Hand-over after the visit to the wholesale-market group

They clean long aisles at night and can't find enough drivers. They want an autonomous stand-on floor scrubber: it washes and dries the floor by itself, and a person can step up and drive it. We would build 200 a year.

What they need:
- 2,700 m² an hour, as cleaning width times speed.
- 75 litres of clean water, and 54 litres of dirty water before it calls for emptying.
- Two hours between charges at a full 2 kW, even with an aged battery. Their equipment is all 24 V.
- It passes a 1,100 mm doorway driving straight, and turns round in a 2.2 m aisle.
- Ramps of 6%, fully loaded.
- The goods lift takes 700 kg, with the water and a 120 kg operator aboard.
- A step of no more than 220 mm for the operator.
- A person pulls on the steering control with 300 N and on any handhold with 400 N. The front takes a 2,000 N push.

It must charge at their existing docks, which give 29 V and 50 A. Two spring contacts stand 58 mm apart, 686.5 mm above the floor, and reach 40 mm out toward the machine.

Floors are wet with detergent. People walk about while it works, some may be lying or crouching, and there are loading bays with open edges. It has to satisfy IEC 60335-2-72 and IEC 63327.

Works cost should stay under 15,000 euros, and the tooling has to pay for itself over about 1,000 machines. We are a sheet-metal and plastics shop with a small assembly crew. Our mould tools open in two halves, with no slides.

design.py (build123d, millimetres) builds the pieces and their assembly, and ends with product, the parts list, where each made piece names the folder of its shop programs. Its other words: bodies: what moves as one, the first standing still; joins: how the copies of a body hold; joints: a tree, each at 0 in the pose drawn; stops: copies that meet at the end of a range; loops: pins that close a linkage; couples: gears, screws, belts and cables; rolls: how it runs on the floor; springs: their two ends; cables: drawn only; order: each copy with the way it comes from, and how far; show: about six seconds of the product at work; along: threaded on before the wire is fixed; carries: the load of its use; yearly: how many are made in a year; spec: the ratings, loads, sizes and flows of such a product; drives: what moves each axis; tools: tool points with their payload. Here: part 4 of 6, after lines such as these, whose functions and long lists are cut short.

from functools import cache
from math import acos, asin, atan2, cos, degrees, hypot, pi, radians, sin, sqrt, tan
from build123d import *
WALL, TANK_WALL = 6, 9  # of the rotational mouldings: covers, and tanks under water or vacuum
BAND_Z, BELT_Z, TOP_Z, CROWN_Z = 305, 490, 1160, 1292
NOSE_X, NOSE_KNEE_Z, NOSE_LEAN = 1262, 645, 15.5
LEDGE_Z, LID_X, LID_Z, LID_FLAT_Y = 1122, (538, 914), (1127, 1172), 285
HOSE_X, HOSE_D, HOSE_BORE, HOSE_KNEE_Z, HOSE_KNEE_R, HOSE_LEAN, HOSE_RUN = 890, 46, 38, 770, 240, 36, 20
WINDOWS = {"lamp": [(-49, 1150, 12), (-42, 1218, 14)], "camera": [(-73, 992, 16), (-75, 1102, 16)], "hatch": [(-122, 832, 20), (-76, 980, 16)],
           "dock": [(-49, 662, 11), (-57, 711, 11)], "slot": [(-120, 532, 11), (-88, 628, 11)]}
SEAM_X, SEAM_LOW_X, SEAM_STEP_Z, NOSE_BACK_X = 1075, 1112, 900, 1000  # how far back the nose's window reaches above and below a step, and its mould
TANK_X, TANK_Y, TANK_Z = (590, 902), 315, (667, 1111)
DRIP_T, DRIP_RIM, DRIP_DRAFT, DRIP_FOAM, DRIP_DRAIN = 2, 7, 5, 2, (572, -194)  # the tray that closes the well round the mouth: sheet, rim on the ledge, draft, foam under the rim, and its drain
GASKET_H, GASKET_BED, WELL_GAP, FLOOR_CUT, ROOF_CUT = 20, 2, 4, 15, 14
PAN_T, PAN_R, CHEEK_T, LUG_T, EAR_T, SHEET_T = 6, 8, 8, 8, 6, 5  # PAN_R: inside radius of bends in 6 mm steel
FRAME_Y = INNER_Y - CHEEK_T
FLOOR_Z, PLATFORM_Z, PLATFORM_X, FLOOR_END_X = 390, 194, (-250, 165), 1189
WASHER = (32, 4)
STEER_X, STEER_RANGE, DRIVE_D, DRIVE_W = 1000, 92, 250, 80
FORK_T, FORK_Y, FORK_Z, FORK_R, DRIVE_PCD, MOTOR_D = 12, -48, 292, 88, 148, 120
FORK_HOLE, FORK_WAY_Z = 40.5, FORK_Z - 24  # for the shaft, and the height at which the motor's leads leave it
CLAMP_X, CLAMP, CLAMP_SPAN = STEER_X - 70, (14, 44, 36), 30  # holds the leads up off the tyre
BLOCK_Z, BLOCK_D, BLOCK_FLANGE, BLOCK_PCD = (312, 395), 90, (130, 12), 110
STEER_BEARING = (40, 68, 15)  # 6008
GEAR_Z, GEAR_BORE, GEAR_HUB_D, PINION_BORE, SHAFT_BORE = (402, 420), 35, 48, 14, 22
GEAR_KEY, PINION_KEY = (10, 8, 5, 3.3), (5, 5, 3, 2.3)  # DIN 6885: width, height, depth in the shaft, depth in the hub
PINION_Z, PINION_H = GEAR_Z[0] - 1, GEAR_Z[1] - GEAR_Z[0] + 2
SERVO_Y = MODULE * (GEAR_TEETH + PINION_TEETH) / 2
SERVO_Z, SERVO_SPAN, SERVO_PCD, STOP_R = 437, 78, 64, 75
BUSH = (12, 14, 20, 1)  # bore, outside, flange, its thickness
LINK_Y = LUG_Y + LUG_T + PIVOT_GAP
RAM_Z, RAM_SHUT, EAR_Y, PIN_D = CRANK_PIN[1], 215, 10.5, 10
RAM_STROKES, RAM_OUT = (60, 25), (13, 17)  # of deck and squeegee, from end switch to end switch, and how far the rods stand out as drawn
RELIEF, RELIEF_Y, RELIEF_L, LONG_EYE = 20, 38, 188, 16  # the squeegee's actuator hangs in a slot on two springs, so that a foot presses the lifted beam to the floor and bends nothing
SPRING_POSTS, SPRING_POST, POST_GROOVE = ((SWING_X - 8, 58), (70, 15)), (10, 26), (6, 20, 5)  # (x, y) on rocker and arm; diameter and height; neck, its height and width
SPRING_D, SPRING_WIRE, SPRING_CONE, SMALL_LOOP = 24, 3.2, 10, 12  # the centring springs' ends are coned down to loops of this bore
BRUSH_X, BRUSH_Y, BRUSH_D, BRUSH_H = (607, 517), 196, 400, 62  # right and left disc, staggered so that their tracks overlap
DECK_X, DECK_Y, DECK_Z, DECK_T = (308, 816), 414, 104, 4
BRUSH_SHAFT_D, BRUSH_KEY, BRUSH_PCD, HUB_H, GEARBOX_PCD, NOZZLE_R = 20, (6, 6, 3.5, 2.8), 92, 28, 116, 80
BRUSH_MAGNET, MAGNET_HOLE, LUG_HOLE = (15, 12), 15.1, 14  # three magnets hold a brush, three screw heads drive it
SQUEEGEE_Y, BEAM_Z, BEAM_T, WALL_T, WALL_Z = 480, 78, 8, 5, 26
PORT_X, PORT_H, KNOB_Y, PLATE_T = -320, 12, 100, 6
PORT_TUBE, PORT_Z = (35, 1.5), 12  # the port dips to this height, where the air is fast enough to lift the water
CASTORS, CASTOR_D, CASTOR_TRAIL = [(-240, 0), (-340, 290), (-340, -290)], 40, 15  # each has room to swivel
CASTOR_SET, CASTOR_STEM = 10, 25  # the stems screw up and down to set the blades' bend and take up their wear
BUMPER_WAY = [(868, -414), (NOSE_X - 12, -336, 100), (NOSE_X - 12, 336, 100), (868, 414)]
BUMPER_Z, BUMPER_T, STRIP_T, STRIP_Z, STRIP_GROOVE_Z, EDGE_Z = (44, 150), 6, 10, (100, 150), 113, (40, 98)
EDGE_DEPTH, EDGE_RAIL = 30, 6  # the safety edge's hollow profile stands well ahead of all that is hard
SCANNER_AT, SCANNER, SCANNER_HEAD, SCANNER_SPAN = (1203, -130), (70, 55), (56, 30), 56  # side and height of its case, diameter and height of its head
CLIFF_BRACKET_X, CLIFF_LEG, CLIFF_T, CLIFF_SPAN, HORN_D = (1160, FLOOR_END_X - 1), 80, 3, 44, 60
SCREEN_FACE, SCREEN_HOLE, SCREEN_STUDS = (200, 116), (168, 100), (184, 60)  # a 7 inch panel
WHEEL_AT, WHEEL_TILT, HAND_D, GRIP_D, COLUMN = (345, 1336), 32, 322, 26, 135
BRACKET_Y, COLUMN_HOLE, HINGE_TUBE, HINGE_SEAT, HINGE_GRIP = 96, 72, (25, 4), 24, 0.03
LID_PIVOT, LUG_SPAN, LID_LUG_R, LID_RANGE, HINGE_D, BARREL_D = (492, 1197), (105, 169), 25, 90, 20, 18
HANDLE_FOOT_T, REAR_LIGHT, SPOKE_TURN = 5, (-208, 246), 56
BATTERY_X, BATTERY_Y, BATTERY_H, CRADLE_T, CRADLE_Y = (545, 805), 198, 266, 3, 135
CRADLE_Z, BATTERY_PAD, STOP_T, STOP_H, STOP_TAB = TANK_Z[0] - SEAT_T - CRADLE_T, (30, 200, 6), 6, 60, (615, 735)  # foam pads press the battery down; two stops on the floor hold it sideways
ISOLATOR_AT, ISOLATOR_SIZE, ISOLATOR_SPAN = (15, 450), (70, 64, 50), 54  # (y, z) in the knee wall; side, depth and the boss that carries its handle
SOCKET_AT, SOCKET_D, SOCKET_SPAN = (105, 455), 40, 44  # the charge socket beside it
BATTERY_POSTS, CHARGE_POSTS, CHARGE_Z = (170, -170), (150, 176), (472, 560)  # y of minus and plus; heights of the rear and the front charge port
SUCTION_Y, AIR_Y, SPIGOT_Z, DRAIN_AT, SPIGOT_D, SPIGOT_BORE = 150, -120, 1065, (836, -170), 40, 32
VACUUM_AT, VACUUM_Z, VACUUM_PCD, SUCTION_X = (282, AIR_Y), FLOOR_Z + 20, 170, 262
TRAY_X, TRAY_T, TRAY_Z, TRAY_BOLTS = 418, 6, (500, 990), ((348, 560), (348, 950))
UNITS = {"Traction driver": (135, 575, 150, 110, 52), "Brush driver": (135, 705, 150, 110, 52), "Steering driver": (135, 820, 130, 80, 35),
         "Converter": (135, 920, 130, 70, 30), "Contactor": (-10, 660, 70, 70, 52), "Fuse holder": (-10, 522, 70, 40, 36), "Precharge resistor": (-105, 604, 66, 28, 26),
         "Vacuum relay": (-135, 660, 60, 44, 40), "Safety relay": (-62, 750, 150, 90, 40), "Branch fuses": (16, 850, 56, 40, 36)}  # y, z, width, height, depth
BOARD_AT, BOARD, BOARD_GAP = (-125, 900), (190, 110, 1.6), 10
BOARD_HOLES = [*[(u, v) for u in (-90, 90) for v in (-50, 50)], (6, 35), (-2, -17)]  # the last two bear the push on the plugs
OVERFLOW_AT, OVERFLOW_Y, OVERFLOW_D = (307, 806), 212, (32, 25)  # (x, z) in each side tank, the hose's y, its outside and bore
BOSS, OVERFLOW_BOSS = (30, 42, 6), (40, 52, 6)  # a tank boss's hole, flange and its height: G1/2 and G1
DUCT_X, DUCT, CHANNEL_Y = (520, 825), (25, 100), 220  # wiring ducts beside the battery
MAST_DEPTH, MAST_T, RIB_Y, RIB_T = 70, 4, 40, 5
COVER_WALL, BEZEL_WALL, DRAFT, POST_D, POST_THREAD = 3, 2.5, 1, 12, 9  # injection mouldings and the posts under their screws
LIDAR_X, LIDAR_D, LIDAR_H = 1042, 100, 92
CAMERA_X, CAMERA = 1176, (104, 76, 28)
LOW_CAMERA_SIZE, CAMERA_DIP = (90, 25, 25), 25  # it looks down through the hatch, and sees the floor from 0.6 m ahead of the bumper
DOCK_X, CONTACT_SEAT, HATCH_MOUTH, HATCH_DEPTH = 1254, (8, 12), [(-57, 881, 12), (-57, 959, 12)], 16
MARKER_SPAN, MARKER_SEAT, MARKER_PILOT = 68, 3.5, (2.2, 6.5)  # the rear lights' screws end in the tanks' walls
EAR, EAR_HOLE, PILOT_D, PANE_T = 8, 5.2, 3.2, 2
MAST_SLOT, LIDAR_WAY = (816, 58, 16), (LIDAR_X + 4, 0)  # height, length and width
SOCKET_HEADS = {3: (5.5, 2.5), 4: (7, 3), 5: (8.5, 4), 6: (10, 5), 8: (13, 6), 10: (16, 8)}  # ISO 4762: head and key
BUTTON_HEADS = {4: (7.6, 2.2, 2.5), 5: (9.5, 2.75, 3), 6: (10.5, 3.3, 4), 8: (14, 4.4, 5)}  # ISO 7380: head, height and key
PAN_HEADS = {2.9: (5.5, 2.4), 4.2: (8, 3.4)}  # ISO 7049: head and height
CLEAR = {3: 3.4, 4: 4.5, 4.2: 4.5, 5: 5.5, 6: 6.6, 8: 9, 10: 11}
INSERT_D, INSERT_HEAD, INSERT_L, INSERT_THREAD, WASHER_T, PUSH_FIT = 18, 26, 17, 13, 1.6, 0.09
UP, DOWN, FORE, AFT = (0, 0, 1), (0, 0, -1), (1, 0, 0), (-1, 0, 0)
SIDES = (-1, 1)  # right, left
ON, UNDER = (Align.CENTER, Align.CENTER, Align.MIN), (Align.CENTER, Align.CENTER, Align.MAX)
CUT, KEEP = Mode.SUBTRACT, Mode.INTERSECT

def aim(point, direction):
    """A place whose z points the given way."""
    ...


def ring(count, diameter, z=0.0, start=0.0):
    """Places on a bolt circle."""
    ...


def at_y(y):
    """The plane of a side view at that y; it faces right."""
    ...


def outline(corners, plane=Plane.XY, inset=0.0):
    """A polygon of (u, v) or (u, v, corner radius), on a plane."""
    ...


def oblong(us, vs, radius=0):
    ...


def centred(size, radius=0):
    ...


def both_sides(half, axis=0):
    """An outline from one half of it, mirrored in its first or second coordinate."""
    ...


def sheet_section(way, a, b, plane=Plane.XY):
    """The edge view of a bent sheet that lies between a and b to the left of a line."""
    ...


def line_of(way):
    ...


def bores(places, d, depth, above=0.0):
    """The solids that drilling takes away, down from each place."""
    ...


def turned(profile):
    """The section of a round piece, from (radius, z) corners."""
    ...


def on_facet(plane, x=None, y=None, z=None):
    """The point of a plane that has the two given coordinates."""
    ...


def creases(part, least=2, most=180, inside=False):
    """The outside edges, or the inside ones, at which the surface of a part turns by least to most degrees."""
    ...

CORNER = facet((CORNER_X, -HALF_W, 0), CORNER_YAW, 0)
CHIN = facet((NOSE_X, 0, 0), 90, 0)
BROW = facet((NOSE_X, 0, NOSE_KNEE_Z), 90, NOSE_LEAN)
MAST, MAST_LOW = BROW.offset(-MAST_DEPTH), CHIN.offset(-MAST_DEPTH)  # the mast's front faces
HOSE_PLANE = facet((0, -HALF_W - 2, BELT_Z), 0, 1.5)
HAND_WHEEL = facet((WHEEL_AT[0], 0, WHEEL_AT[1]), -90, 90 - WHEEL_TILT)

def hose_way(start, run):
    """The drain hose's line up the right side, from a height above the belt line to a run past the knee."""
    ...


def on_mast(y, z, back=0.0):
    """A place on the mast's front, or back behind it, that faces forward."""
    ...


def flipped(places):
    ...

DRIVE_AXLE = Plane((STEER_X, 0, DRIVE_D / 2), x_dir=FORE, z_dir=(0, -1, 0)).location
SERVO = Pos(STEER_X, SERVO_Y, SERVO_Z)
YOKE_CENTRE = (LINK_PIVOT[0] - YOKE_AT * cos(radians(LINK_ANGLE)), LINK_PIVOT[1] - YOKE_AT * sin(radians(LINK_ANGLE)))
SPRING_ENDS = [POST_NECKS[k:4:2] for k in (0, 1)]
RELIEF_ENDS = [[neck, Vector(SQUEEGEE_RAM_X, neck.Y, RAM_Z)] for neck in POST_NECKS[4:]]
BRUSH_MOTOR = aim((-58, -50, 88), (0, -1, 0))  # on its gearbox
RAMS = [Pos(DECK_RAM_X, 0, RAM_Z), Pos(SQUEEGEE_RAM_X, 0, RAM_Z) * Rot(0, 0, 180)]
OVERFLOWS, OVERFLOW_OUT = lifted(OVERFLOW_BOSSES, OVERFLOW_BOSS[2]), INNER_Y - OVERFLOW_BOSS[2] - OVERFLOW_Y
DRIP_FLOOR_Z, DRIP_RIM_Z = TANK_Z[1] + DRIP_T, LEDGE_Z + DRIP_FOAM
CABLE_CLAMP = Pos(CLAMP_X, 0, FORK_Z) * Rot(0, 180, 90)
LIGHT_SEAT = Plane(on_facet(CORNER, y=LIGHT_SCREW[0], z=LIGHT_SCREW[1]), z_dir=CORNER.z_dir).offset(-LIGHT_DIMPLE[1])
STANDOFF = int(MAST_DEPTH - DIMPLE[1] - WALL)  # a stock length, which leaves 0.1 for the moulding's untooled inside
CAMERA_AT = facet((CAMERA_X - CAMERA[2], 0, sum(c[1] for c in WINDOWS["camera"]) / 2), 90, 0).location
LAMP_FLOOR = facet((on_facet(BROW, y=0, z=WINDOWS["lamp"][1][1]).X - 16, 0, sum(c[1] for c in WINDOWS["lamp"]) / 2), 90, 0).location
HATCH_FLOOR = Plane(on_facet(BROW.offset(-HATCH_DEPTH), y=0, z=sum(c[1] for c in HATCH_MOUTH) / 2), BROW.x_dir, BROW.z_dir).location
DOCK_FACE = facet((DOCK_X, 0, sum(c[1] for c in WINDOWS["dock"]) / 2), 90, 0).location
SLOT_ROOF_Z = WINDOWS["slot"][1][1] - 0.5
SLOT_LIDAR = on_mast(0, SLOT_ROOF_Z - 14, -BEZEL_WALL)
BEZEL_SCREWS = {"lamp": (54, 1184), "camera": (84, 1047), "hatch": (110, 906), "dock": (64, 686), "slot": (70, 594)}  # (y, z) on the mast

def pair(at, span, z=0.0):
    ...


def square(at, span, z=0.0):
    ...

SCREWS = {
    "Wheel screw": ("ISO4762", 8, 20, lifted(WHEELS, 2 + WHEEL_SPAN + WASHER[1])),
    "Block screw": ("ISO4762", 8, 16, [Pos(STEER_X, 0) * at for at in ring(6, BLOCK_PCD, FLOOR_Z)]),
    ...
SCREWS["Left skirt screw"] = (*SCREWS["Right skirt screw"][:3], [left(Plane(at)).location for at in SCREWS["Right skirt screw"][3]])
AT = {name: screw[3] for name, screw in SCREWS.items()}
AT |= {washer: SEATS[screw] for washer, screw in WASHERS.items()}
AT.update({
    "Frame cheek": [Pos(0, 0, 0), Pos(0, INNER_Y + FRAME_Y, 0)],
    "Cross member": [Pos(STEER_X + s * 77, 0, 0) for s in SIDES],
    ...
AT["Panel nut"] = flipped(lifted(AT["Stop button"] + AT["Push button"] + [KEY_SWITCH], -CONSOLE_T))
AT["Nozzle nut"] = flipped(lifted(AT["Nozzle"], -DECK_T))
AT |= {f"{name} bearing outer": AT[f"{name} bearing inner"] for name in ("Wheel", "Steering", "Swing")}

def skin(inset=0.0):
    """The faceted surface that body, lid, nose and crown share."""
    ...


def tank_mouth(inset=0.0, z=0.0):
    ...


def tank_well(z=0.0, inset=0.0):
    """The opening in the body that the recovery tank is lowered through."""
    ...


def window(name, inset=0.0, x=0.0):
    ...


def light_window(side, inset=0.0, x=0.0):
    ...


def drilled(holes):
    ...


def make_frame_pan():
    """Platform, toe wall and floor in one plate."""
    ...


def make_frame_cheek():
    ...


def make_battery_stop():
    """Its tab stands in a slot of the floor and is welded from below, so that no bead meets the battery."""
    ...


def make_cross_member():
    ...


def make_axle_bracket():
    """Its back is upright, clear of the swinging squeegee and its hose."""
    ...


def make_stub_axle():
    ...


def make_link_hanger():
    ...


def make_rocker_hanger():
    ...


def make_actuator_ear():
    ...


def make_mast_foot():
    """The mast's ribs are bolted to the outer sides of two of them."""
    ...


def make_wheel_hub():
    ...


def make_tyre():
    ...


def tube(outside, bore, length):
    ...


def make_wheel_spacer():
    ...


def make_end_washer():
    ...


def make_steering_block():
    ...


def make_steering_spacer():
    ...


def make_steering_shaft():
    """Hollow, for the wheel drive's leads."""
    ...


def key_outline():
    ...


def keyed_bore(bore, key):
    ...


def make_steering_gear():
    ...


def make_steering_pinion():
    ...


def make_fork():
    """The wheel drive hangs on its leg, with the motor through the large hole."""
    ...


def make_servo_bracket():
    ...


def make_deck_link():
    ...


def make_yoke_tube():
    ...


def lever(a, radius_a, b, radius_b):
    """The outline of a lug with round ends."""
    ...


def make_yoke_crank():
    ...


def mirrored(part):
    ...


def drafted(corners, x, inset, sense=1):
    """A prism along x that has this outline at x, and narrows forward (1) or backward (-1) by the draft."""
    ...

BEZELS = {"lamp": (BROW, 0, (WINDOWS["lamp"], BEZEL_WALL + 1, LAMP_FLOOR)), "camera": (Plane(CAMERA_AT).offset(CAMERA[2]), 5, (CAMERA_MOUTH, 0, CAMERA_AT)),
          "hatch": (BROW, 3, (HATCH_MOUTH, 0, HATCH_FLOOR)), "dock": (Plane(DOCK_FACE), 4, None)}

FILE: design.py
def bezel_form(name, inset=0.0):
    """What fills a window of the nose, from its front back to two ears on the mast; inset, the room inside it."""
    front, radius, pocket = BEZELS[name]
    y, z = BEZEL_SCREWS[name]
    with BuildPart() as ears:
        extrude(outline(oblong((-y - EAR, y + EAR), (z - EAR, z + EAR), EAR / 2), Plane.YZ), NOSE_X)
        split(bisect_by=MAST.offset(BEZEL_WALL), keep=Keep.BOTTOM)
    if pocket:
        mouth, margin, floor = pocket
        with BuildPart() as recess:
            add(drafted(both_sides(mouth), floor.position.X, margin - inset, -1))
            split(bisect_by=Plane(floor).offset(-inset))
    with BuildPart() as form:
        add(drafted(both_sides(WINDOWS[name]), on_facet(BROW.offset(-WALL), y=0, z=WINDOWS[name][1][1]).X, 0.5 + inset))
        split(bisect_by=front.offset(-inset), keep=Keep.BOTTOM)
        if pocket:
            add(recess.part, mode=CUT)
        if radius:
            fillet([e for e in creases(form.part) if MAST.to_local_coords(e.center()).Z > MAST_DEPTH / 2], radius - inset)
        if not inset:
            add(ears.part)
        split(bisect_by=MAST.offset(-inset))
    return form.part


def bezel(name):
    y, z = BEZEL_SCREWS[name]
    with BuildPart() as shell:
        add(bezel_form(name))
        add(bezel_form(name, BEZEL_WALL), mode=CUT)
        add(bores([aim(on_mast(s * y, z, -BEZEL_WALL / 2).position, FORE) for s in SIDES], EAR_HOLE, 5, 5), mode=CUT)
    return shell.part


@cache
def make_lamp_housing():
    with BuildPart() as housing:
        add(bezel("lamp"))
        add(bores([LAMP_FLOOR], 8, BEZEL_WALL), mode=CUT)
    return housing.part


@cache
def make_camera_pod():
    with BuildPart() as pod:
        add(bezel("camera"))
        add(bores(AT["Camera screw"][:2], CLEAR[4], BEZEL_WALL) + bores([CAMERA_AT], 12, BEZEL_WALL), mode=CUT)
    return pod.part


@cache
def make_hatch():
    with BuildPart() as hatch:
        add(bezel("hatch"))
        add(drafted(both_sides(HATCH_MOUTH), HATCH_FLOOR.position.X, 7), mode=CUT)
    return hatch.part


@cache
def make_hatch_window():
    """Grey to the eye, clear to the camera's infrared."""
    (y, low, r), (_, high, _) = HATCH_MOUTH
    with BuildPart() as pane:
        extrude(outline(oblong((y, -y), ((low - high) / 2, (high - low) / 2), r), inset=1), PANE_T)
    return pane.part


def dock_moulding():
    with BuildPart() as block:
        add(bezel("dock"))
        with Locations(*flipped(AT["Charge contact"])):
            Cone(6, 5.8, CONTACT_SEAT[1], align=ON)
            Cone(3.4, 3.6, CONTACT_SEAT[1], align=ON, mode=CUT)
        add(bores([DOCK_FACE], 18.5, BEZEL_WALL), mode=CUT)
    return block.part


@cache
def make_dock_block():
    """Insulates the two charge contacts."""
    with BuildPart() as block:
        add(dock_moulding())
        add(bores(AT["Charge contact"], *CONTACT_SEAT), mode=CUT)
    return block.part


def slot_form(inset=0.0):
    """The recess of the planar lidar, which maps the room in a level plane; its sill sheds water."""
    lip, sill, back = WINDOWS["slot"][0][1] + 3, SLOT_ROOF_Z - 46, MAST_LOW.origin.X
    with BuildPart() as form:
        add(drafted(both_sides(WINDOWS["slot"]), NOSE_X, 0.5 + inset, -1))
        split(bisect_by=MAST_LOW.offset(inset))
        split(bisect_by=Plane((NOSE_X, 0, lip), z_dir=(sill - lip, 0, NOSE_X - back)).offset(inset))
        split(bisect_by=CHIN.offset(inset), keep=Keep.BOTTOM)
    return form.part


def slot_moulding():
    with BuildPart() as liner:
        add(slot_form())
        add(slot_form(BEZEL_WALL), mode=CUT)
        add(bores(AT["Bezel screw"][-2:], CLEAR[4], BEZEL_WALL) + bores(AT["Slot lidar screw"], CLEAR[3], BEZEL_WALL), mode=CUT)
    return liner.part


def slot_holes():
    return [([Pos(SLOT_LIDAR.position.X + 13, 0, SLOT_ROOF_Z - 1)], 7, BEZEL_WALL + 3)]


@cache
def make_slot_liner():
    with BuildPart() as liner:
        add(slot_moulding())
        add(drilled(slot_holes()), mode=CUT)
    return liner.part


@cache
def make_slot_visor():
    """Black to the eye, clear to the lidar's infrared. It covers the whole head, and turns back under it against the spray."""
    front, low, r = NOSE_X - 12, SLOT_ROOF_Z - 42, 4
    fit = window("slot", 0.5 + BEZEL_WALL + 14 * tan(radians(DRAFT)), NOSE_X - 80)
    half_width = round(split(fit, Plane.XY.offset(low + r + 1), mode=Mode.PRIVATE).bounding_box().max.Y - 0.3, 1)
    with BuildPart() as visor:
        extrude(sheet_section([(front, SLOT_ROOF_Z), (front, low, r), (MAST_LOW.origin.X + 6, low)], 0, -PANE_T, Plane.XZ), half_width, both=True)
        extrude(fit, 80, dir=FORE, mode=KEEP)
    return visor.part


def light_layer(front, back, inset):
    with BuildPart() as layer:
        extrude(light_window(-1, inset, SEAM_X), 250)
        add(skin(front), mode=KEEP)
        add(skin(back), mode=CUT)
    return layer.part


@cache
def make_right_lens():
    """Stands in its window; its flange lies behind the nose and takes the screw."""
    seat = LIGHT_SEAT.offset(-WALL)
    with BuildPart() as lens:
        add(light_layer(-1, WALL + 1, 0.4))
        add(light_layer(WALL, WALL + 3, -5))
        extrude(outline(oblong((-7, 36), (-8, 8), 5), Plane(seat.origin, CORNER.x_dir, CORNER.z_dir)), -3)
        add(bores([seat.location], 11, 16))
        add(bores([seat.location], PILOT_D, 16), mode=CUT)
    return lens.part


@cache
def make_left_lens():
    return mirrored(make_right_lens())


@cache
def make_control_board():
    with BuildPart() as board:
        with BuildSketch():
            Rectangle(*BOARD[:2])
            with Locations(*BOARD_HOLES):
                Circle(1.6, mode=CUT)
        extrude(amount=BOARD[2])
    return board.part


# ================================================================ standard parts
def head_socket(key, z, depth):
    with BuildSketch(Plane.XY.offset(z - depth)) as socket:
        RegularPolygon(key / 2, 6, major_radius=False)
    return socket.sketch


@cache
def make_screw(standard, d, length):
    with BuildPart() as screw:
        if standard == "TAPPING":
            head, height = PAN_HEADS[d]
            revolve(turned([(0, height), (0.325 * head, height), (head / 2, 0.55 * height), (head / 2, 0), (d / 2, 0), (d / 2, 0.8 * d - length), (0.1 * d, -length), (0, -length)]), Axis.Z)
            for turn in (0, 90):
                with Locations((0, 0, height)):
                    Box(head / 2, 0.2 * d, 0.6 * height, (0, 0, turn), align=UNDER, mode=CUT)
        else:
            shank = [(d / 2, 0), (d / 2, 0.6 - length), (d / 2 - 0.6, -length), (0, -length)]
            if standard == "ISO4762":
                (head, key), height = SOCKET_HEADS[d], d
                revolve(turned([(0, d), (head / 2 - d / 12, d), (head / 2, 0.9 * d), (head / 2, 0), *shank]), Axis.Z)
            else:
                head, height, key = BUTTON_HEADS[d]
                revolve(turned([(0, height), (0.22 * head, height), (0.45 * head, 0.4 * height), (head / 2, 0.15 * height), (head / 2, 0), *shank]), Axis.Z)
            extrude(head_socket(key, height, 0.55 * height), height, mode=CUT)
    return screw.part


def stack(*steps, bore=0):
    """A round bought part, from (diameter, from z, to z) steps."""
    with BuildPart() as piece:
        for d, low, high in steps:
            with Locations((0, 0, low)):
                Cylinder(d / 2, high - low, align=ON)
        if bore:
            Hole(bore / 2)
    return piece.part


@cache
def make_shoulder_screw(d, length, thread):
    """ISO 7379; z = 0 is the end of the shoulder."""
    with BuildPart() as screw:
        add(stack((thread, -1.6 * thread, 0), (d - 0.04, 0, length), (d + 6, length, length + d - 3)))
        extrude(head_socket(d / 2, length + d - 3, 4), 5, mode=CUT)
    return screw.part


@cache
def make_nut(d, flats, height, collar=0):
    """The collar holds a nylon ring."""
    with BuildPart() as nut:
        with BuildSketch():
            RegularPolygon(flats / 2, 6, major_radius=False)
        extrude(amount=height)
        if collar:
            add(stack((0.9 * flats, height, height + collar)))
        Hole(d / 2)
    return nut.part


@cache
def make_bearing_ring(bore, outside, width):
    return tube(outside, bore, width)


@cache
def make_bush(bore, outside, flange, length):
    """Flanged polymer bush; z = 0 is the back of the flange."""
    return stack((flange, -BUSH[3], 0), (outside, 0, length), bore=bore + 0.06)


@cache
def make_clip(bore, outside, thickness):
    with BuildPart() as clip:
        add(tube(outside, bore, thickness))
        Box(outside, 0.4 * bore, thickness, align=(Align.MIN, Align.CENTER, Align.MIN), mode=CUT)
    return clip.part


@cache
def make_gear_key():
    with BuildPart() as key:
        extrude(key_outline(), GEAR_KEY[1])
    return key.part


@cache
def make_insert():
    """A closed polyethylene boss round a brass thread; spun into a countersunk hole, it welds flush and leaves the wall watertight. Drawn in one piece"""
    r, head = INSERT_D / 2, INSERT_HEAD / 2
    with BuildPart() as insert:
        revolve(turned([(4, 0), (head, 0), (r, r - head), (r, 1 - INSERT_L), (r - 1, -INSERT_L), (0, -INSERT_L), (0, -INSERT_THREAD), (4, -INSERT_THREAD)]), Axis.Z)
    return insert.part


def extension_spring(ends, turn, loop_d=SPRING_D):
    """From post to post along z, its second loop turned against the first; its coils are drawn as a tube"""
    length, loop = (ends[1] - ends[0]).length, (loop_d - SPRING_WIRE) / 2
    eye = loop - (SPRING_WIRE + POST_GROOVE[0]) / 2
    start = eye + loop - SPRING_WIRE
    coils = [(loop_d / 2, start), (SPRING_D / 2, start + SPRING_CONE), (SPRING_D / 2, length - start - SPRING_CONE), (loop_d / 2, length - start)]
    with BuildPart() as spring:
        revolve(turned(coils + [(r - SPRING_WIRE, z) for r, z in coils[::-1]]), Axis.Z)
        with Locations((0, 0, eye), Pos(0, 0, length - eye) * Rot(0, 0, turn)):
            Torus(loop, SPRING_WIRE / 2, rotation=(90, 0, 0))
    return spring.part


@cache
def make_centring_spring():
    """It runs through its whole stroke at every turn of the machine; small loops spare its ends."""
    return extension_spring(SPRING_ENDS[0], 0, SMALL_LOOP + 2 * SPRING_WIRE)


@cache
def make_relief_spring():
    """The two pull with 500 N; the lifted squeegee asks 310 of them."""
    return extension_spring(RELIEF_ENDS[0], 90)


@cache
def make_star_knob():
    with BuildPart() as knob:
        add(stack((8, -15, 0), (18, 0, 14), (46, 14, 28)))
        with PolarLocations(28, 5):
            Cylinder(11, 60, mode=CUT)
        chamfer(knob.faces().sort_by(Axis.Z)[-1].edges(), 2)
    return knob.part


# ================================================================ bought drives
@cache
def make_wheel_drive():
    """Gear case, motor, brake and its release lever, along the axle."""
    face = -FORK_Y
    with BuildPart() as drive:
        add(stack((170, -28, face), (MOTOR_D, face, 135), (100, 135, 160)))
        with Locations((20, 0, 162)):
            Box(70, 8, 4)
        with Locations((0, 46, 147)):
            Box(30, 24, 24)
        add(bores(ring(6, DRIVE_PCD, face), 8, 18), mode=CUT)
    return drive.part


@cache
def make_drive_wheel():
    r, w = DRIVE_D / 2, DRIVE_W / 2
    with BuildPart() as wheel:
        revolve(turned([(0, -w + 4), (r - 28, -w + 4), (r - 25, -w), (r, -w, 10), (r, w, 10), (85.1, w), (85.1, -28.2), (0, -28.2)]), Axis.Z)
    return wheel.part


@cache
def make_servo():
    with BuildPart() as servo:
        add(stack((40, -4, 0), (80, 0, 85), (56, 195, 225)))
        extrude(outline(oblong((-32, 32), (-32, 32), 8), Plane.XY.offset(85)), 110)
        add(bores([Pos(0, 0, 20)], 18.1, 24) + bores(flipped(ring(4, SERVO_PCD, 0, 45)), 6, 14), mode=CUT)
    return servo.part


def keyed_shaft(d, key, low, high, shoulder, top, thread):
    """A gearmotor's output shaft with its key and the thread in its lower end."""
    with BuildPart() as shaft:
        add(stack((d - 0.02, low, high), (shoulder, high, top)))
        with Locations((d / 2 - key[2], 0, low + 2)):
            Box(key[1], key[0] - 0.02, high - low - 4, align=(Align.MIN, Align.CENTER, Align.MIN))
        add(bores([aim((0, 0, low), DOWN)], thread, 2.4 * thread), mode=CUT)
    return shaft.part


@cache
def make_servo_shaft():
    return keyed_shaft(PINION_BORE, PINION_KEY, PINION_Z + 0.3 - SERVO_Z, GEAR_Z[1] + 1 - SERVO_Z, 18, 19.9, 6)


@cache
def make_brush_gearmotor():
    with BuildPart() as motor:
        add(stack((60, -3, 0), (138, 0, 14)))
        extrude(outline([(-50, 14), (50, 14), (50, 110, 20), (-20, 140, 30), (-108, 140, 30), (-108, 40, 30)], Plane.XZ), 50, both=True)
        add(BRUSH_MOTOR * stack((110, 0, 96), (84, 96, 106)))
        add(bores([Pos(0, 0, 30)], 26.1, 34) + bores(flipped(ring(4, GEARBOX_PCD, 0, 45)), 8, 13), mode=CUT)
    return motor.part


@cache
def make_motor_end_shield():
    return tube(114, 84, 12)


@cache
def make_brush_shaft():
    return keyed_shaft(BRUSH_SHAFT_D, BRUSH_KEY, BRUSH_H + 0.3 - DECK_Z, BRUSH_H + HUB_H - DECK_Z, 26, 29.9, 8)


@cache
def make_brush():
    """A moulded back that centres on the hub's end washer, and a ring of bristles"""
    r, back, bore = BRUSH_D / 2, BRUSH_H - 16, WASHER[0] / 2 + 0.3
    with BuildPart() as brush:
        revolve(turned([(bore, BRUSH_H), (r - 18, BRUSH_H), (r - 14, back), (r, 0), (NOZZLE_R + 18, 0), (NOZZLE_R + 22, back), (bore, back)]), Axis.Z)
        add(bores(ring(3, BRUSH_PCD, BRUSH_H, 60), LUG_HOLE, 16) + bores(ring(12, 2 * NOZZLE_R, BRUSH_H), 28, 16), mode=CUT)
        add(make_brush_ring(), mode=CUT)
    return brush.part


@cache
def make_brush_ring():
    """The steel ring in a brush's back, for the magnets."""
    with BuildPart() as plate:
        with BuildSketch(Plane.XY.offset(BRUSH_H)):
            Circle(BRUSH_PCD / 2 + 14)
            Circle(BRUSH_PCD / 2 - 14, mode=CUT)
            with PolarLocations(BRUSH_PCD / 2, 3, 60):
                Circle(LUG_HOLE / 2, mode=CUT)
        extrude(amount=-3)
    return plate.part


@cache
def make_brush_magnet():
    return stack((BRUSH_MAGNET[0], 0, BRUSH_MAGNET[1]))

@cache
def make_actuator_case(longer=0):
    """Along x from its rear eye, which may be longer, with the motor underneath."""
    eye = 22 + longer
    with BuildPart() as case:
        extrude(outline([(-12, -12, 11), (eye + 2, -12), (eye + 2, 12), (-12, 12, 11)], Plane.XZ), EAR_Y - 0.5, both=True)
        extrude(outline(oblong((-22, 22), (-70, 20), 18), Plane.YZ.offset(eye)), 38)
        add([Rot(0, 90, 0) * stack((36, eye + 38, RAM_SHUT - 46)), Pos(0, 0, -46) * Rot(0, 90, 0) * stack((42, eye + 38, eye + 133))])
        add(bores([aim((RAM_SHUT, 0, 0), FORE)], 20.1, RAM_SHUT - 47.9) + bores([aim((0, 20, 0), (0, 1, 0))], PIN_D + 0.1, 40), mode=CUT)
    return case.part


@cache
def make_actuator_rod():
    with BuildPart() as rod:
        extrude(outline([(-22, -12), (12, -12, 11), (12, 12, 11), (-22, 12)], Plane.XZ), EAR_Y - 0.5, both=True)
        add(Rot(0, 90, 0) * stack((20, 48 - RAM_SHUT, -22)))
        add(bores([aim((0, 20, 0), (0, 1, 0))], PIN_D + 0.1, 40), mode=CUT)
    return rod.part


@cache
def make_castor_fork():
    """Its swivel is drawn fixed"""
    drop = BEAM_Z - BEAM_T - CASTOR_SET - CASTOR_D / 2
    with BuildPart() as fork:
        add(stack((8, 0, CASTOR_STEM), (32, -12, 0)))
        for s in SIDES:
            extrude(outline([(-10, -10), (10, -10), (5 - CASTOR_TRAIL, -drop - 8, 6), (-11 - CASTOR_TRAIL, -drop - 8, 6)], at_y(s * 11.5)), 1, both=True)
        add(bores([aim((-CASTOR_TRAIL, 12, -drop), (0, 1, 0))], 6, 24))
    return fork.part


@cache
def make_castor_wheel():
    r = CASTOR_D / 2
    with BuildPart() as wheel:
        revolve(outline([(3.05, -10), (r, -10, 4), (r, 10, 4), (3.05, 10)]), Axis.Y)
    return wheel.part


@cache
def make_steering_sensor():
    """Bearings, encoder and drag brake of the hand wheel in one case."""
    with BuildPart() as sensor:
        add(stack((56, -36, 42), (88, 0, 6)))
        add(bores(ring(4, 72, 6, 45), CLEAR[6], 6) + bores([Pos(0, 0, 42)], 24.1, 42.1), mode=CUT)
    return sensor.part


@cache
def make_sensor_shaft():
    return keyed_shaft(18, BRUSH_KEY, 56.3, 86, 24, COLUMN, 8)


@cache
def make_hand_wheel():
    """Three dished spokes and a spinner knob."""
    r = (HAND_D - GRIP_D) / 2
    with BuildPart() as knob:
        revolve(turned([(0, 4), (8, 4), (8, 20), (22, 32, 6), (18, 54, 10), (0, 54)]), Axis.Z)
    with BuildPart() as wheel:
        revolve(turned(oblong((r - GRIP_D / 2, r + GRIP_D / 2), (-GRIP_D / 2 - 1, GRIP_D / 2 + 1), GRIP_D / 2 - 1)).rotate(Axis.Z, 60), Axis.Z)
        revolve(turned([(0, -86), (26, -86), (42, -62, 8), (36, -36, 6), (14, -36), (14, -52), (0, -52)]), Axis.Z)
        for turn in (0, 120, 240):
            root, tip = Vector(27, 0, -58).rotate(Axis.Z, turn), Vector(r, 0, -1).rotate(Axis.Z, turn)
            add(Solid.make_cone(11.5, 9.5, (tip - root).length, Plane(root, z_dir=tip - root)))
        add(Pos(r, 0, 0) * knob.part)
        extrude(Pos(0, 0, -86) * keyed_bore(18, BRUSH_KEY), 30, mode=CUT)
        add(bores([Pos(0, 0, -50)], CLEAR[8], 10), mode=CUT)
    return wheel.part


@cache
def make_hinge_barrel():
    """Passes freely through the lug's bore, and is pushed home by the shaft's shoulder."""
    with BuildPart() as barrel:
        add(stack((BARREL_D + HINGE_GRIP, -29, 0.9)))
        with Locations((0, 0, -22)):
            Cylinder(3.99, 23, align=ON, mode=CUT)  # its spring clips are tight on the shaft
    return barrel.part


@cache
def make_hinge_shaft():
    """Grips with its outer end, which lies flush in the lug and has a thread to pull it out by."""
    end = LUG_SPAN[1] - LUG_SPAN[0] + 1
    with BuildPart() as shaft:
        add(stack((8, -21.9, 1), (HINGE_D - 0.1, 1, end - 24), (HINGE_D + HINGE_GRIP, end - 24, end)))
        add(bores([Pos(0, 0, end)], 8, 16), mode=CUT)
    return shaft.part


# ================================================================ bought parts of the water and air circuits
def hose(way):
    with BuildPart() as piece:
        with BuildSketch(Plane(way @ 0, z_dir=way % 0)):
            Circle(HOSE_D / 2)
            Circle(HOSE_BORE / 2, mode=CUT)
        sweep(path=way)
    return piece.part


@cache
def make_drain_hose():
    """From under the recovery tank, through the floor and up the groove in the right side."""
    up = hose_way(-150, HOSE_RUN)
    low, foot = BAND_Z - 30, on_facet(HOSE_PLANE, x=HOSE_X, z=BAND_Z - 30)
    with BuildLine() as under:
        FilletPolyline((*DRAIN_AT, TANK_Z[0] - 4), (*DRAIN_AT, TANK_Z[0] - 90), (HOSE_X, DRAIN_AT[1], FLOOR_Z + 70), (HOSE_X, DRAIN_AT[1], low), foot, up @ 0, radius=55)
    return hose(Wire([*under.edges(), *up.edges()]))


def hose_end():
    way = hose_way(0, HOSE_RUN)
    return Plane(way @ 1, x_dir=HOSE_PLANE.z_dir, z_dir=way % 1)


@cache
def make_drain_cap():
    """A pinch neck and a screw cap with its tether."""
    with BuildPart() as cap:
        add(stack((SPIGOT_D, -25, 0), (30, 0, 42)))
        with Locations((8, 0, 0)):
            add(stack((50, 42, 62), (58, 62, 112)))
        chamfer(cap.faces().sort_by(Axis.Z)[-1].edges(), 4)
        with BuildSketch(Plane.YZ.offset(14)):
            with Locations((36, 52)):
                RectangleRounded(30, 46, 9)
                RectangleRounded(14, 28, 4, mode=CUT)
        extrude(amount=5)
    return cap.part


@cache
def make_hose_clip():
    """A spring clip, seen along the hose; its foot lies in the groove."""
    r = HOSE_D / 2
    with BuildPart() as clip:
        add(tube(HOSE_D + 8, HOSE_D, 14))
        extrude(outline([(0, 0), (2 * r, -2.4 * r), (2 * r, 2.4 * r)]), 14, dir=UP, mode=CUT)
    return clip.part


@cache
def make_air_hose():
    with BuildLine() as way:
        FilletPolyline((*VACUUM_AT, VACUUM_Z + 160), (*VACUUM_AT, SPIGOT_Z), (TANK_X[0] - 4, AIR_Y, SPIGOT_Z), radius=110)
    return hose(way.wire())


@cache
def make_gasket_channel():
    """The seal's stiff part, which grips the rim of the recovery tank's mouth and the drip tray on it."""
    rim, grip = TANK_Z[1] - TANK_WALL, TANK_WALL + DRIP_T
    with BuildPart() as channel:
        extrude(tank_mouth(-12, rim - 4) - tank_mouth(4, rim - 4), grip + 4 + GASKET_BED)
        extrude(tank_mouth(-20, rim) - tank_mouth(0, rim), grip, mode=CUT)
    return channel.part


@cache
def make_drip_foam():
    with BuildPart() as foam:
        extrude(tank_well(LEDGE_Z, 1 - DRIP_RIM) - tank_well(LEDGE_Z, -2), DRIP_FOAM, dir=UP)
    return foam.part


@cache
def make_drip_drain():
    return stack((19, 0, 0.8), (14, -DRIP_T, 0), (17, -DRIP_T - 2, -DRIP_T), (10, -24, -DRIP_T - 2), bore=7)


@cache
def make_lid_gasket():
    """The seal's hollow bulb. The lid flattens it by 6 mm, which takes 11 N m of the 21 that its weight and hinges hold. Drawn solid"""
    way = tank_mouth(-5, DRIP_FLOOR_Z + GASKET_H / 2).outer_wire()
    with BuildPart() as gasket:
        with BuildSketch(Plane(way @ 0, z_dir=way % 0)):
            Circle(GASKET_H / 2)
        sweep(path=way)
        split(bisect_by=Plane.XY.offset(DRIP_FLOOR_Z + GASKET_BED))
    return gasket.part


@cache
def make_hose_clamp():
    with BuildPart() as clamp:
        add(tube(HOSE_D + 1.4, HOSE_D, 9))
        with Locations((HOSE_D / 2 + 0.3, 0, 0)):
            Box(8, 18, 9, align=(Align.MIN, Align.CENTER, Align.MIN))
    return clamp.part


@cache
def make_port_elbow():
    r = HOSE_D / 2
    with BuildPart() as elbow:
        add(tube(HOSE_D, PORT_TUBE[0] - 1.8, PORT_H - 2))
        with BuildSketch(Plane.XY.offset(PORT_H - 2)):
            Circle(r)
            Circle(16, mode=CUT)
        revolve(axis=Axis((r + 1, 0, PORT_H - 2), (0, 1, 0)), revolution_arc=90)
    return elbow.part


@cache
def make_vacuum_motor():
    with BuildPart() as motor:
        add(stack((44, -16, 0), (100, 4, 90), (145, 90, 160), (SPIGOT_D, 160, 195)))
        for foot in ring(3, VACUUM_PCD):
            extrude(lever((0, 0), 52, (foot.position.X, foot.position.Y), 11), 4, dir=UP)
        add(bores(ring(3, VACUUM_PCD, 4), CLEAR[6], 4) + bores([Pos(0, 0, 195)], 30, 211), mode=CUT)
    return motor.part


@cache
def make_vacuum_mount():
    with BuildPart() as mount:
        add(stack((6, -PAN_T, 0), (20, 0, VACUUM_Z - FLOOR_Z)))
        add(bores([Pos(0, 0, VACUUM_Z - FLOOR_Z)], 6, 8), mode=CUT)
    return mount.part


@cache
def make_debris_basket():
    """Hangs on the inner end of the suction spigot, which points along -z."""
    with BuildPart() as basket:
        extrude(outline(oblong((-55, 55), (-150, 32), 10), Plane.XY.offset(-10)), -120)
        extrude(outline(oblong((-54, 54), (-149, 50), 9), Plane.XY.offset(-16)), -113, mode=CUT)
        Hole(HOSE_BORE / 2, 17)
        with Locations(Plane.XZ.offset(150).shift_origin((0, -150, -72))):
            with GridLocations(20, 20, 5, 5):
                Cylinder(3.2, 4, mode=CUT)
    return basket.part


@cache
def make_float_cage():
    """A ball inside, which is not drawn, rises with the water and shuts the air outlet"""
    with BuildPart() as cage:
        add(stack((48, -50, -10)))
        add(Pos(0, 0, -72) * Rot(90, 0, 0) * stack((76, -28, 130)))
        add(bores([Pos(0, 0, 0)], HOSE_BORE, 70) + bores([aim((0, 25, -72), (0, 1, 0))], 70, 152), mode=CUT)
        with Locations((0, -45, -72)):  # the air windows reach 60 above the level switch
            Box(100, 130, 16, mode=CUT)
    return cage.part


def footed(width, span, body, screw=5):
    """A bought unit on a foot 4 thick with two screw holes, along x."""
    with BuildPart() as unit:
        extrude(outline(oblong((-span / 2 - 7, span / 2 + 7), (-width / 2, width / 2), 5)), 4)
        add(bores(pair(Pos(), span, 4), CLEAR[screw], 4), mode=CUT)
        add(body)
    return unit.part


@cache
def make_pump():
    return footed(70, 84, [Pos(0, 0, 36) * Rot(90, 0, 0) * stack((66, -55, 10), (56, 10, 55)), Pos(0, -34, 36) * Rot(0, 90, 0) * stack((16, -48, 48))])


@cache
def make_strainer():
    return footed(44, 70, [stack((50, 4, 48), (56, 48, 72)), Pos(0, 0, 36) * Rot(90, 0, 0) * stack((16, -42, 42))])


@cache
def make_solenoid_valve():
    return footed(34, 56, [stack((38, 4, 36), (30, 36, 68)), *[Pos(0, 0, 24) * Rot(0, 0, turn) * Rot(0, 90, 0) * stack((16, 0, 34)) for turn in (45, 135, 225)]], 4)


@cache
def make_fill_valve():
    with BuildPart() as valve:
        add(stack((21, -14, 0), (28, 0, 46), (18, 46, 72), bore=14))
        add(Pos(0, 0, 24) * Rot(-90, 0, 0) * stack((10, 12, 24)))
        with Locations((-42, 25, 24)):
            Box(100, 4, 14)
    return valve.part


@cache
def make_drain_plug():
    with BuildPart() as bung:
        add(stack((21, -14, 0), (27, 0, 8)))
        extrude(head_socket(10, 8, 6), 6, mode=CUT)
    return bung.part


# ================================================================ bought electrics
def flanged_box(width, height, depth, fins=0, screw=5):
    """A housed unit with two ears for screws, and a row of terminals on its lid."""
    with BuildPart() as unit:
        extrude(outline(oblong((-width / 2 - 12, width / 2 + 12), (-height / 2, height / 2), 4)), 3)
        extrude(outline(oblong((-width / 2, width / 2), (-height / 2, height / 2), 4), Plane.XY.offset(3)), depth - 11)
        with Locations((0, 8 - height / 2, depth - 8)):
            Box(width - 16, 12, 8, align=ON)
        if fins:
            with Locations((0, 10, depth - 8)):
                with GridLocations((width - 20) / fins, 0, fins, 1):
                    Box(3, height - 36, 6, align=ON)
        add(bores(pair(Pos(), width + 12, 3), CLEAR[screw], 3), mode=CUT)
    return unit.part


@cache
def make_unit(name):
    return flanged_box(*UNITS[name][2:], 10 * name.endswith(("driver", "Converter")))


@cache
def make_computer():
    return flanged_box(160, 84, 46, 12, 4)


@cache
def make_battery():
    with BuildPart() as battery:
        extrude(outline(oblong(BATTERY_X, (-BATTERY_Y, BATTERY_Y), 12), Plane.XY.offset(FLOOR_Z)), BATTERY_H)
        chamfer(battery.faces().sort_by(Axis.Z)[-1].edges(), 5)
        add(bores([aim((BATTERY_X[0] - 16, y, FLOOR_Z + 50), AFT) for y in BATTERY_POSTS], 18, 17))
        add(bores([aim((x + 12 * s, y, z), (s, 0, 0)) for x, z, s in zip(BATTERY_X, CHARGE_Z, SIDES) for y in CHARGE_POSTS], 14, 13))
    return battery.part


@cache
def make_battery_pad():
    with BuildPart() as pad:
        Box(*BATTERY_PAD, align=UNDER)
    return pad.part


@cache
def make_tank_pad():
    return stack((24, 0, 10))


@cache
def make_isolator():
    """Behind the knee wall, with its handle on the operator's side."""
    side, depth, boss = ISOLATOR_SIZE
    with BuildPart() as switch:
        extrude(outline(centred((side, side), 8)), -depth)
        add(stack((boss, 0, 6)))
        with Locations((0, 0, 6)):
            Box(boss - 4, 10, 16, align=ON)
        add(bores(square(Pos(), ISOLATOR_SPAN), 5, 10), mode=CUT)
    return switch.part


@cache
def make_charge_socket():
    """Beside the isolator, under a rubber cap."""
    with BuildPart() as socket:
        extrude(outline(centred((SOCKET_SPAN + 12, SOCKET_SPAN + 12), 6)), -12)
        add(stack((SOCKET_D - 4, -36, -12), (SOCKET_D, 0, 14)))
        chamfer(socket.faces().sort_by(Axis.Z)[-1].edges(), 3)
        add(bores(square(Pos(), SOCKET_SPAN), 5, 10), mode=CUT)
    return socket.part


@cache
def make_cable_clamp():
    """Two halves round the motor's leads, drawn as one"""
    depth, width, height = CLAMP
    with BuildPart() as clamp:
        Box(width, depth, height, align=ON)
        add(bores([aim((0, depth / 2, FORK_Z - FORK_WAY_Z), (0, 1, 0))], 18, depth) + bores(pair(Pos(), CLAMP_SPAN, height), CLEAR[5], height), mode=CUT)
    return clamp.part


@cache
def make_safety_scanner():
    """Its case hangs behind the bumper's band; its head stands through the plate and scans 160 above the floor, low enough to see a person who lies there."""
    (side, case), (d, head) = SCANNER, SCANNER_HEAD
    with BuildPart() as scanner:
        extrude(outline(centred((side, side), 7)), -case)
        Cone(d / 2, d / 2 - 3, head, align=ON)
        add(bores(square(Pos(), SCANNER_SPAN), 4, 9), mode=CUT)
    return scanner.part


@cache
def make_horn():
    return footed(HORN_D, HORN_D + 16, [stack((HORN_D, 4, 30), (HORN_D - 24, 30, 36))], 4)


@cache
def make_cliff_sensor():
    """Measures the way to the floor in a fan of 50 degrees, and trips where that is longer than on the level."""
    with BuildPart() as sensor:
        extrude(outline(centred((32, 24), 3)), 30)
        add(bores(pair(Pos(), 14, 30), 9, 1.5), mode=CUT)
    return footed(24, CLIFF_SPAN, [sensor.part], 4)


@cache
def make_top_lidar():
    return stack((LIDAR_D - 2, 10, LIDAR_H - 10))


@cache
def make_lidar_base():
    with BuildPart() as base:
        add(stack((LIDAR_D - 14, 0, 3), (LIDAR_D, 3, 10)))
        add(bores(flipped([Pos(8, s * 20, 0) for s in SIDES]), 5, 10), mode=CUT)
    return base.part


@cache
def make_lidar_cap():
    with BuildPart() as cap:
        revolve(turned([(0, 0), (LIDAR_D / 2, 0), (LIDAR_D / 2, 7, 3), (LIDAR_D / 2 - 14, 10), (0, 10)]), Axis.Z)
    return cap.part


def camera(width, height, depth, span):
    with BuildPart() as unit:
        extrude(outline(oblong((-width / 2, width / 2), (-height / 2, height / 2), 10)), depth)
        add(bores(pair(Pos(), width / 2, depth), height / 3.5, 1.5) + bores([Pos(0, -height / 5, depth)], height / 6, 1.5) + bores(flipped(pair(Pos(), span)), 4, 7), mode=CUT)
    return unit.part


@cache
def make_depth_camera():
    return camera(*CAMERA, 45)


@cache
def make_low_camera():
    return camera(*LOW_CAMERA_SIZE, 36)


@cache
def make_slot_lidar():
    """Its base is screwed on by its back, and its head hangs below."""
    with BuildPart() as lidar:
        extrude(outline(oblong((-24, 24), (-4, 9), 2)), 49)
        add(bores([aim((0, -4, 26), (0, 1, 0))], 42, 19))
        add(bores(flipped(pair(Pos(), 30)), 3, 7), mode=CUT)
    return lidar.part


@cache
def make_lamp():
    with BuildPart() as lamp:
        extrude(outline([(y, z - LAMP_FLOOR.position.Z, r) for y, z, r in both_sides(WINDOWS["lamp"])], inset=BEZEL_WALL + 2), 10)
        add(stack((34, 10, 13)))
    return lamp.part


@cache
def make_right_led_strip():
    return light_layer(WALL + 3, WALL + 5, 11)


@cache
def make_left_led_strip():
    return mirrored(make_right_led_strip())


@cache
def make_rear_light():
    with BuildPart() as light:
        extrude(outline(oblong((-44, 44), (-21, 21), 8)), 9)
        chamfer(light.faces().sort_by(Axis.Z)[-1].edges(), 3)
        add(bores(pair(Pos(), MARKER_SPAN, 9), 6.5, 9 - MARKER_SEAT) + bores(pair(Pos(), MARKER_SPAN, 9), CLEAR[3], 9), mode=CUT)
    return light.part


@cache
def make_safety_edge():
    """It switches after 5 mm, and has over 11 more before anything hard is met: enough at the creep speed that the safety relay watches. From higher speeds the scanner stops the machine. Drawn solid"""
    with BuildPart() as edge:
        extrude(sheet_section(BUMPER_WAY, -EDGE_RAIL, 0, Plane.XY.offset(EDGE_Z[0])), EDGE_Z[1] - EDGE_Z[0])
        extrude(sheet_section(BUMPER_WAY, -EDGE_DEPTH, -EDGE_RAIL, Plane.XY.offset(EDGE_Z[0])), EDGE_Z[1] - EDGE_Z[0] - 12)
        fillet([e for e in edge.edges().filter_by(Plane.XY) if e.length > EDGE_DEPTH and line_of(BUMPER_WAY).distance_to((e @ 0.5) - Vector(0, 0, (e @ 0.5).Z)) > EDGE_DEPTH - 0.1], 16)
    return edge.part


@cache
def make_touchscreen():
    with BuildPart() as screen:
        extrude(outline(centred(SCREEN_FACE, 6)), 4)
        extrude(outline(centred(SCREEN_HOLE, 3), inset=1), -26)
        extrude(outline(centred((154, 86)), Plane.XY.offset(3.5)), 1, mode=CUT)
        with GridLocations(*SCREEN_STUDS, 2, 2):
            Cylinder(2, 8, align=UNDER)
    return screen.part


@cache
def make_wiring_duct():
    with BuildPart() as duct:
        section = oblong((-DUCT[0] / 2, DUCT[0] / 2), (0, DUCT[1]), 2)
        extrude(outline(section, Plane.YZ.offset(DUCT_X[0])), DUCT_X[1] - DUCT_X[0])
        extrude(outline(section, Plane.YZ.offset(DUCT_X[0]), 1.5), DUCT_X[1] - DUCT_X[0], mode=CUT)
    return duct.part


@cache
def make_platform_mat():
    with BuildPart() as mat:
        extrude(outline(oblong((PLATFORM_X[0] + 8, 30), (-FRAME_Y + 12, FRAME_Y - 12), 12), Plane.XY.offset(PLATFORM_Z)), 4)
        with Locations(((PLATFORM_X[0] + 38) / 2, 0, PLATFORM_Z + 4)):
            with GridLocations(24, 0, 10, 1):
                Box(12, 2 * FRAME_Y - 60, 2, align=ON)
    return mat.part


@cache
def make_pedal():
    with BuildPart() as tread:
        extrude(outline([(-45, 4), (45, 4), (45, 14, 3), (-45, 44, 5)], Plane.YZ), 42, both=True)
    return footed(90, 104, [tread.part])


# ================================================================ small round fittings
@cache
def make_washer(d, thickness=WASHER_T):
    return tube(2 * d, d + (0.4 if d > 5 else 0.3), thickness)


@cache
def make_grommet(hole, bore, sheet):
    return stack((hole + 5, 0, 2), (hole, -sheet, 0), (hole + (hole - bore) / 5, -sheet - 2, -sheet), bore=bore)


@cache
def make_slot_grommet():
    length, width = MAST_SLOT[1:]
    with BuildPart() as grommet:
        for grow, low, height, mode in ((4, 0, 2, Mode.ADD), (0, -MAST_T, MAST_T, Mode.ADD), (2, -MAST_T - 2, 2, Mode.ADD), (-3, -MAST_T - 2, MAST_T + 4, CUT)):
            with BuildSketch(Plane.XY.offset(low)):
                SlotOverall(length + grow, width + grow)
            extrude(amount=height, mode=mode)
    return grommet.part


@cache
def make_snap_bush(hole, bore, length):
    return stack((hole + 4, 0, 1.5), (hole + PUSH_FIT, -length, 0), bore=bore)


@cache
def make_pinion_washer():
    return tube(18, 6.4, 1.6)


@cache
def make_nozzle():
    with BuildPart() as elbow:
        add([stack((12, -24, 0), (18, 0, 33)), Pos(0, 0, 24) * Rot(0, -90, 0) * stack((16, 0, 26))])
        add(bores([aim((0, 0, -24), DOWN)], 7, 51) + bores([aim((-26, 0, 24), AFT)], 6, 26), mode=CUT)
    return elbow.part


@cache
def make_tank_outlet():
    return stack((16, -TANK_WALL, 0), (24, 0, 6), (16, 6, 30), bore=7)


@cache
def make_balance_fitting():
    return stack((25, -TANK_WALL, 0), (36, 0, 6), (19, 6, 36), bore=15)


@cache
def make_tank_boss():
    return stack((BOSS[0], -TANK_WALL, 0), (BOSS[1], 0, BOSS[2]), bore=21)


@cache
def make_overflow_boss():
    return stack((OVERFLOW_BOSS[0], -TANK_WALL, 0), (OVERFLOW_BOSS[1], 0, OVERFLOW_BOSS[2]), bore=33)


@cache
def make_overflow_elbow():
    """Its tail points along x. One passes 40 litres a minute, all that a mains hose gives, at 3 kPa."""
    outside, bore = OVERFLOW_D
    with BuildPart() as elbow:
        add([stack((33, -14, 0), (40, 0, 6), (outside + 2, 6, OVERFLOW_OUT + outside / 2 + 1)), Pos(0, 0, OVERFLOW_OUT) * Rot(0, 90, 0) * stack((outside - 4, 0, 50))])
        add(bores([aim((0, 0, -14), DOWN)], bore + 1, OVERFLOW_OUT + 14 + bore / 2 + 1) + bores([aim((50, 0, OVERFLOW_OUT), FORE)], bore - 1, 50), mode=CUT)
    return elbow.part


@cache
def make_level_switch():
    return stack((17, -60, -14), (21, -14, 0), (27, 0, 8), (8, 8, 16))


@cache
def make_filler_cap():
    """A rubber bung, 1 mm larger than its hole."""
    return stack((45, -14, 0), (58, 0, 10), bore=2)


@cache
def make_board_standoff():
    return stack((4.2, 0, BOARD_GAP + TRAY_T), bore=3)


@cache
def make_door_nut():
    return stack((6.4, -0.9, 0), (8.7, 0, 2), bore=5)


@cache
def make_stop_button():
    return stack((22, -38, 0), (30, 0, 8), (16, 8, 18), (40, 18, 30))


@cache
def make_push_button():
    return stack((22, -36, 0), (29, 0, 6), (22, 6, 10))


@cache
def make_key_switch():
    return stack((22, -36, 0), (29, 0, 7), (10, 7, 22))


@cache
def make_nose_standoff():
    with BuildPart() as spacer:
        Cylinder(5, STANDOFF, align=ON)
        add(bores([Pos(0, 0, STANDOFF), Rot(180, 0, 0)], 6, 12), mode=CUT)
    return spacer.part


@cache
def make_dock_sensor():
    return stack((18, -26, 0), (26, 0, 2))


# ================================================================ assembly
def screws(name):
    return [at * make_screw(*SCREWS[name][:3]) for at in AT[name]]


HAND = HAND_WHEEL.location * Rot(0, 0, SPOKE_TURN)
LIDAR = Pos(LIDAR_X, 0, CROWN_Z)

if __name__ == "__main__":
    assembly = Compound(children=[
        Location() * make_frame_pan(),  # Frame pan-1
        *[at * make_frame_cheek() for at in AT["Frame cheek"]],  # Frame cheek
        *[at * make_cross_member() for at in AT["Cross member"]],  # Cross member
        *[at * make_axle_bracket() for at in AT["Axle bracket"]],  # Axle bracket
        *[at * make_stub_axle() for at in AT["Stub axle"]],  # Stub axle
        *[at * make_link_hanger() for at in AT["Link hanger"]],  # Link hanger
        *[at * make_rocker_hanger() for at in AT["Rocker hanger"]],  # Rocker hanger
        *[at * make_actuator_ear() for at in AT["Actuator ear"]],  # Actuator ear
        *[at * make_mast_foot() for at in AT["Mast foot"]],  # Mast foot
        *[at * make_battery_stop() for at in AT["Battery stop"]],  # Battery stop
        *[at * make_wheel_hub() for at in AT["Wheel hub"]],  # Wheel hub
        *[at * make_tyre() for at in AT["Tyre"]],  # Tyre
        *[at * make_wheel_spacer() for at in AT["Wheel spacer"]],  # Wheel spacer
        *[at * make_bearing_ring(25, 33.6, 15) for at in AT["Wheel bearing inner"]],  # Wheel bearing inner
        *[at * make_bearing_ring(34.2, 52, 15) for at in AT["Wheel bearing outer"]],  # Wheel bearing outer
        *[at * make_end_washer() for at in AT["End washer"]],  # End washer
        Pos(STEER_X, 0, 0) * make_steering_block(),  # Steering block-1
        *[at * make_bearing_ring(STEER_BEARING[0], 51, STEER_BEARING[2]) for at in AT["Steering bearing inner"]],  # Steering bearing inner
        *[at * make_bearing_ring(51.2, *STEER_BEARING[1:]) for at in AT["Steering bearing outer"]],  # Steering bearing outer
        Pos(STEER_X, 0, BLOCK_Z[0] + STEER_BEARING[2]) * make_steering_spacer(),  # Steering spacer-1
        Pos(STEER_X, 0, 0) * make_steering_shaft(),  # Steering shaft-1
        Location() * make_fork(),  # Fork-1
        Pos(STEER_X, 0, 0) * make_gear_key(),  # Gear key-1
        Pos(STEER_X, 0, 0) * make_steering_gear(),  # Steering gear-1
        Pos(STEER_X, 0, GEAR_Z[1]) * make_clip(GEAR_BORE - 2, GEAR_BORE + 7, 1.5),  # Gear circlip-1
        Location() * make_servo_bracket(),  # Servo bracket-1
        SERVO * make_servo(),  # Servo-1
        SERVO * Rot(0, 0, -90) * make_servo_shaft(),  # Servo shaft-1
        Pos(STEER_X, SERVO_Y, PINION_Z) * Rot(0, 0, -90) * make_steering_pinion(),  # Steering pinion-1
        Pos(STEER_X, SERVO_Y, PINION_Z - 1.6) * make_pinion_washer(),  # Pinion washer-1
        DRIVE_AXLE * make_wheel_drive(),  # Wheel drive-1
        DRIVE_AXLE * make_drive_wheel(),  # Drive wheel-1
        CABLE_CLAMP * make_cable_clamp(),  # Cable clamp-1
        *[at * make_deck_link() for at in AT["Deck link"]],  # Deck link
        aim((YOKE_CENTRE[0], -LINK_Y, YOKE_CENTRE[1]), (0, 1, 0)) * make_yoke_tube(),  # Yoke tube-1
        *[at * make_yoke_crank() for at in AT["Yoke crank"]],  # Yoke crank
        *[at * make_bush(*BUSH[:3], LUG_T) for at in AT["Pivot bush"]],  # Pivot bush
        *[at * make_shoulder_screw(BUSH[0], 10, 10) for at in AT["Pivot screw"]],  # Pivot screw
        *[at * make_nut(10, 16, 5) for at in AT["Pivot nut"]],  # Pivot nut
        *[at * make_nut(8, 13, 6.8, 2.4) for at in AT["Stop nut"]],  # Stop nut
        RAMS[0] * make_actuator_case(),  # Actuator case-1
        RAMS[1] * make_actuator_case(LONG_EYE),  # Short actuator case-1
        RAMS[0] * Pos(RAM_SHUT + RAM_OUT[0], 0, 0) * make_actuator_rod(),  # Actuator rod-1
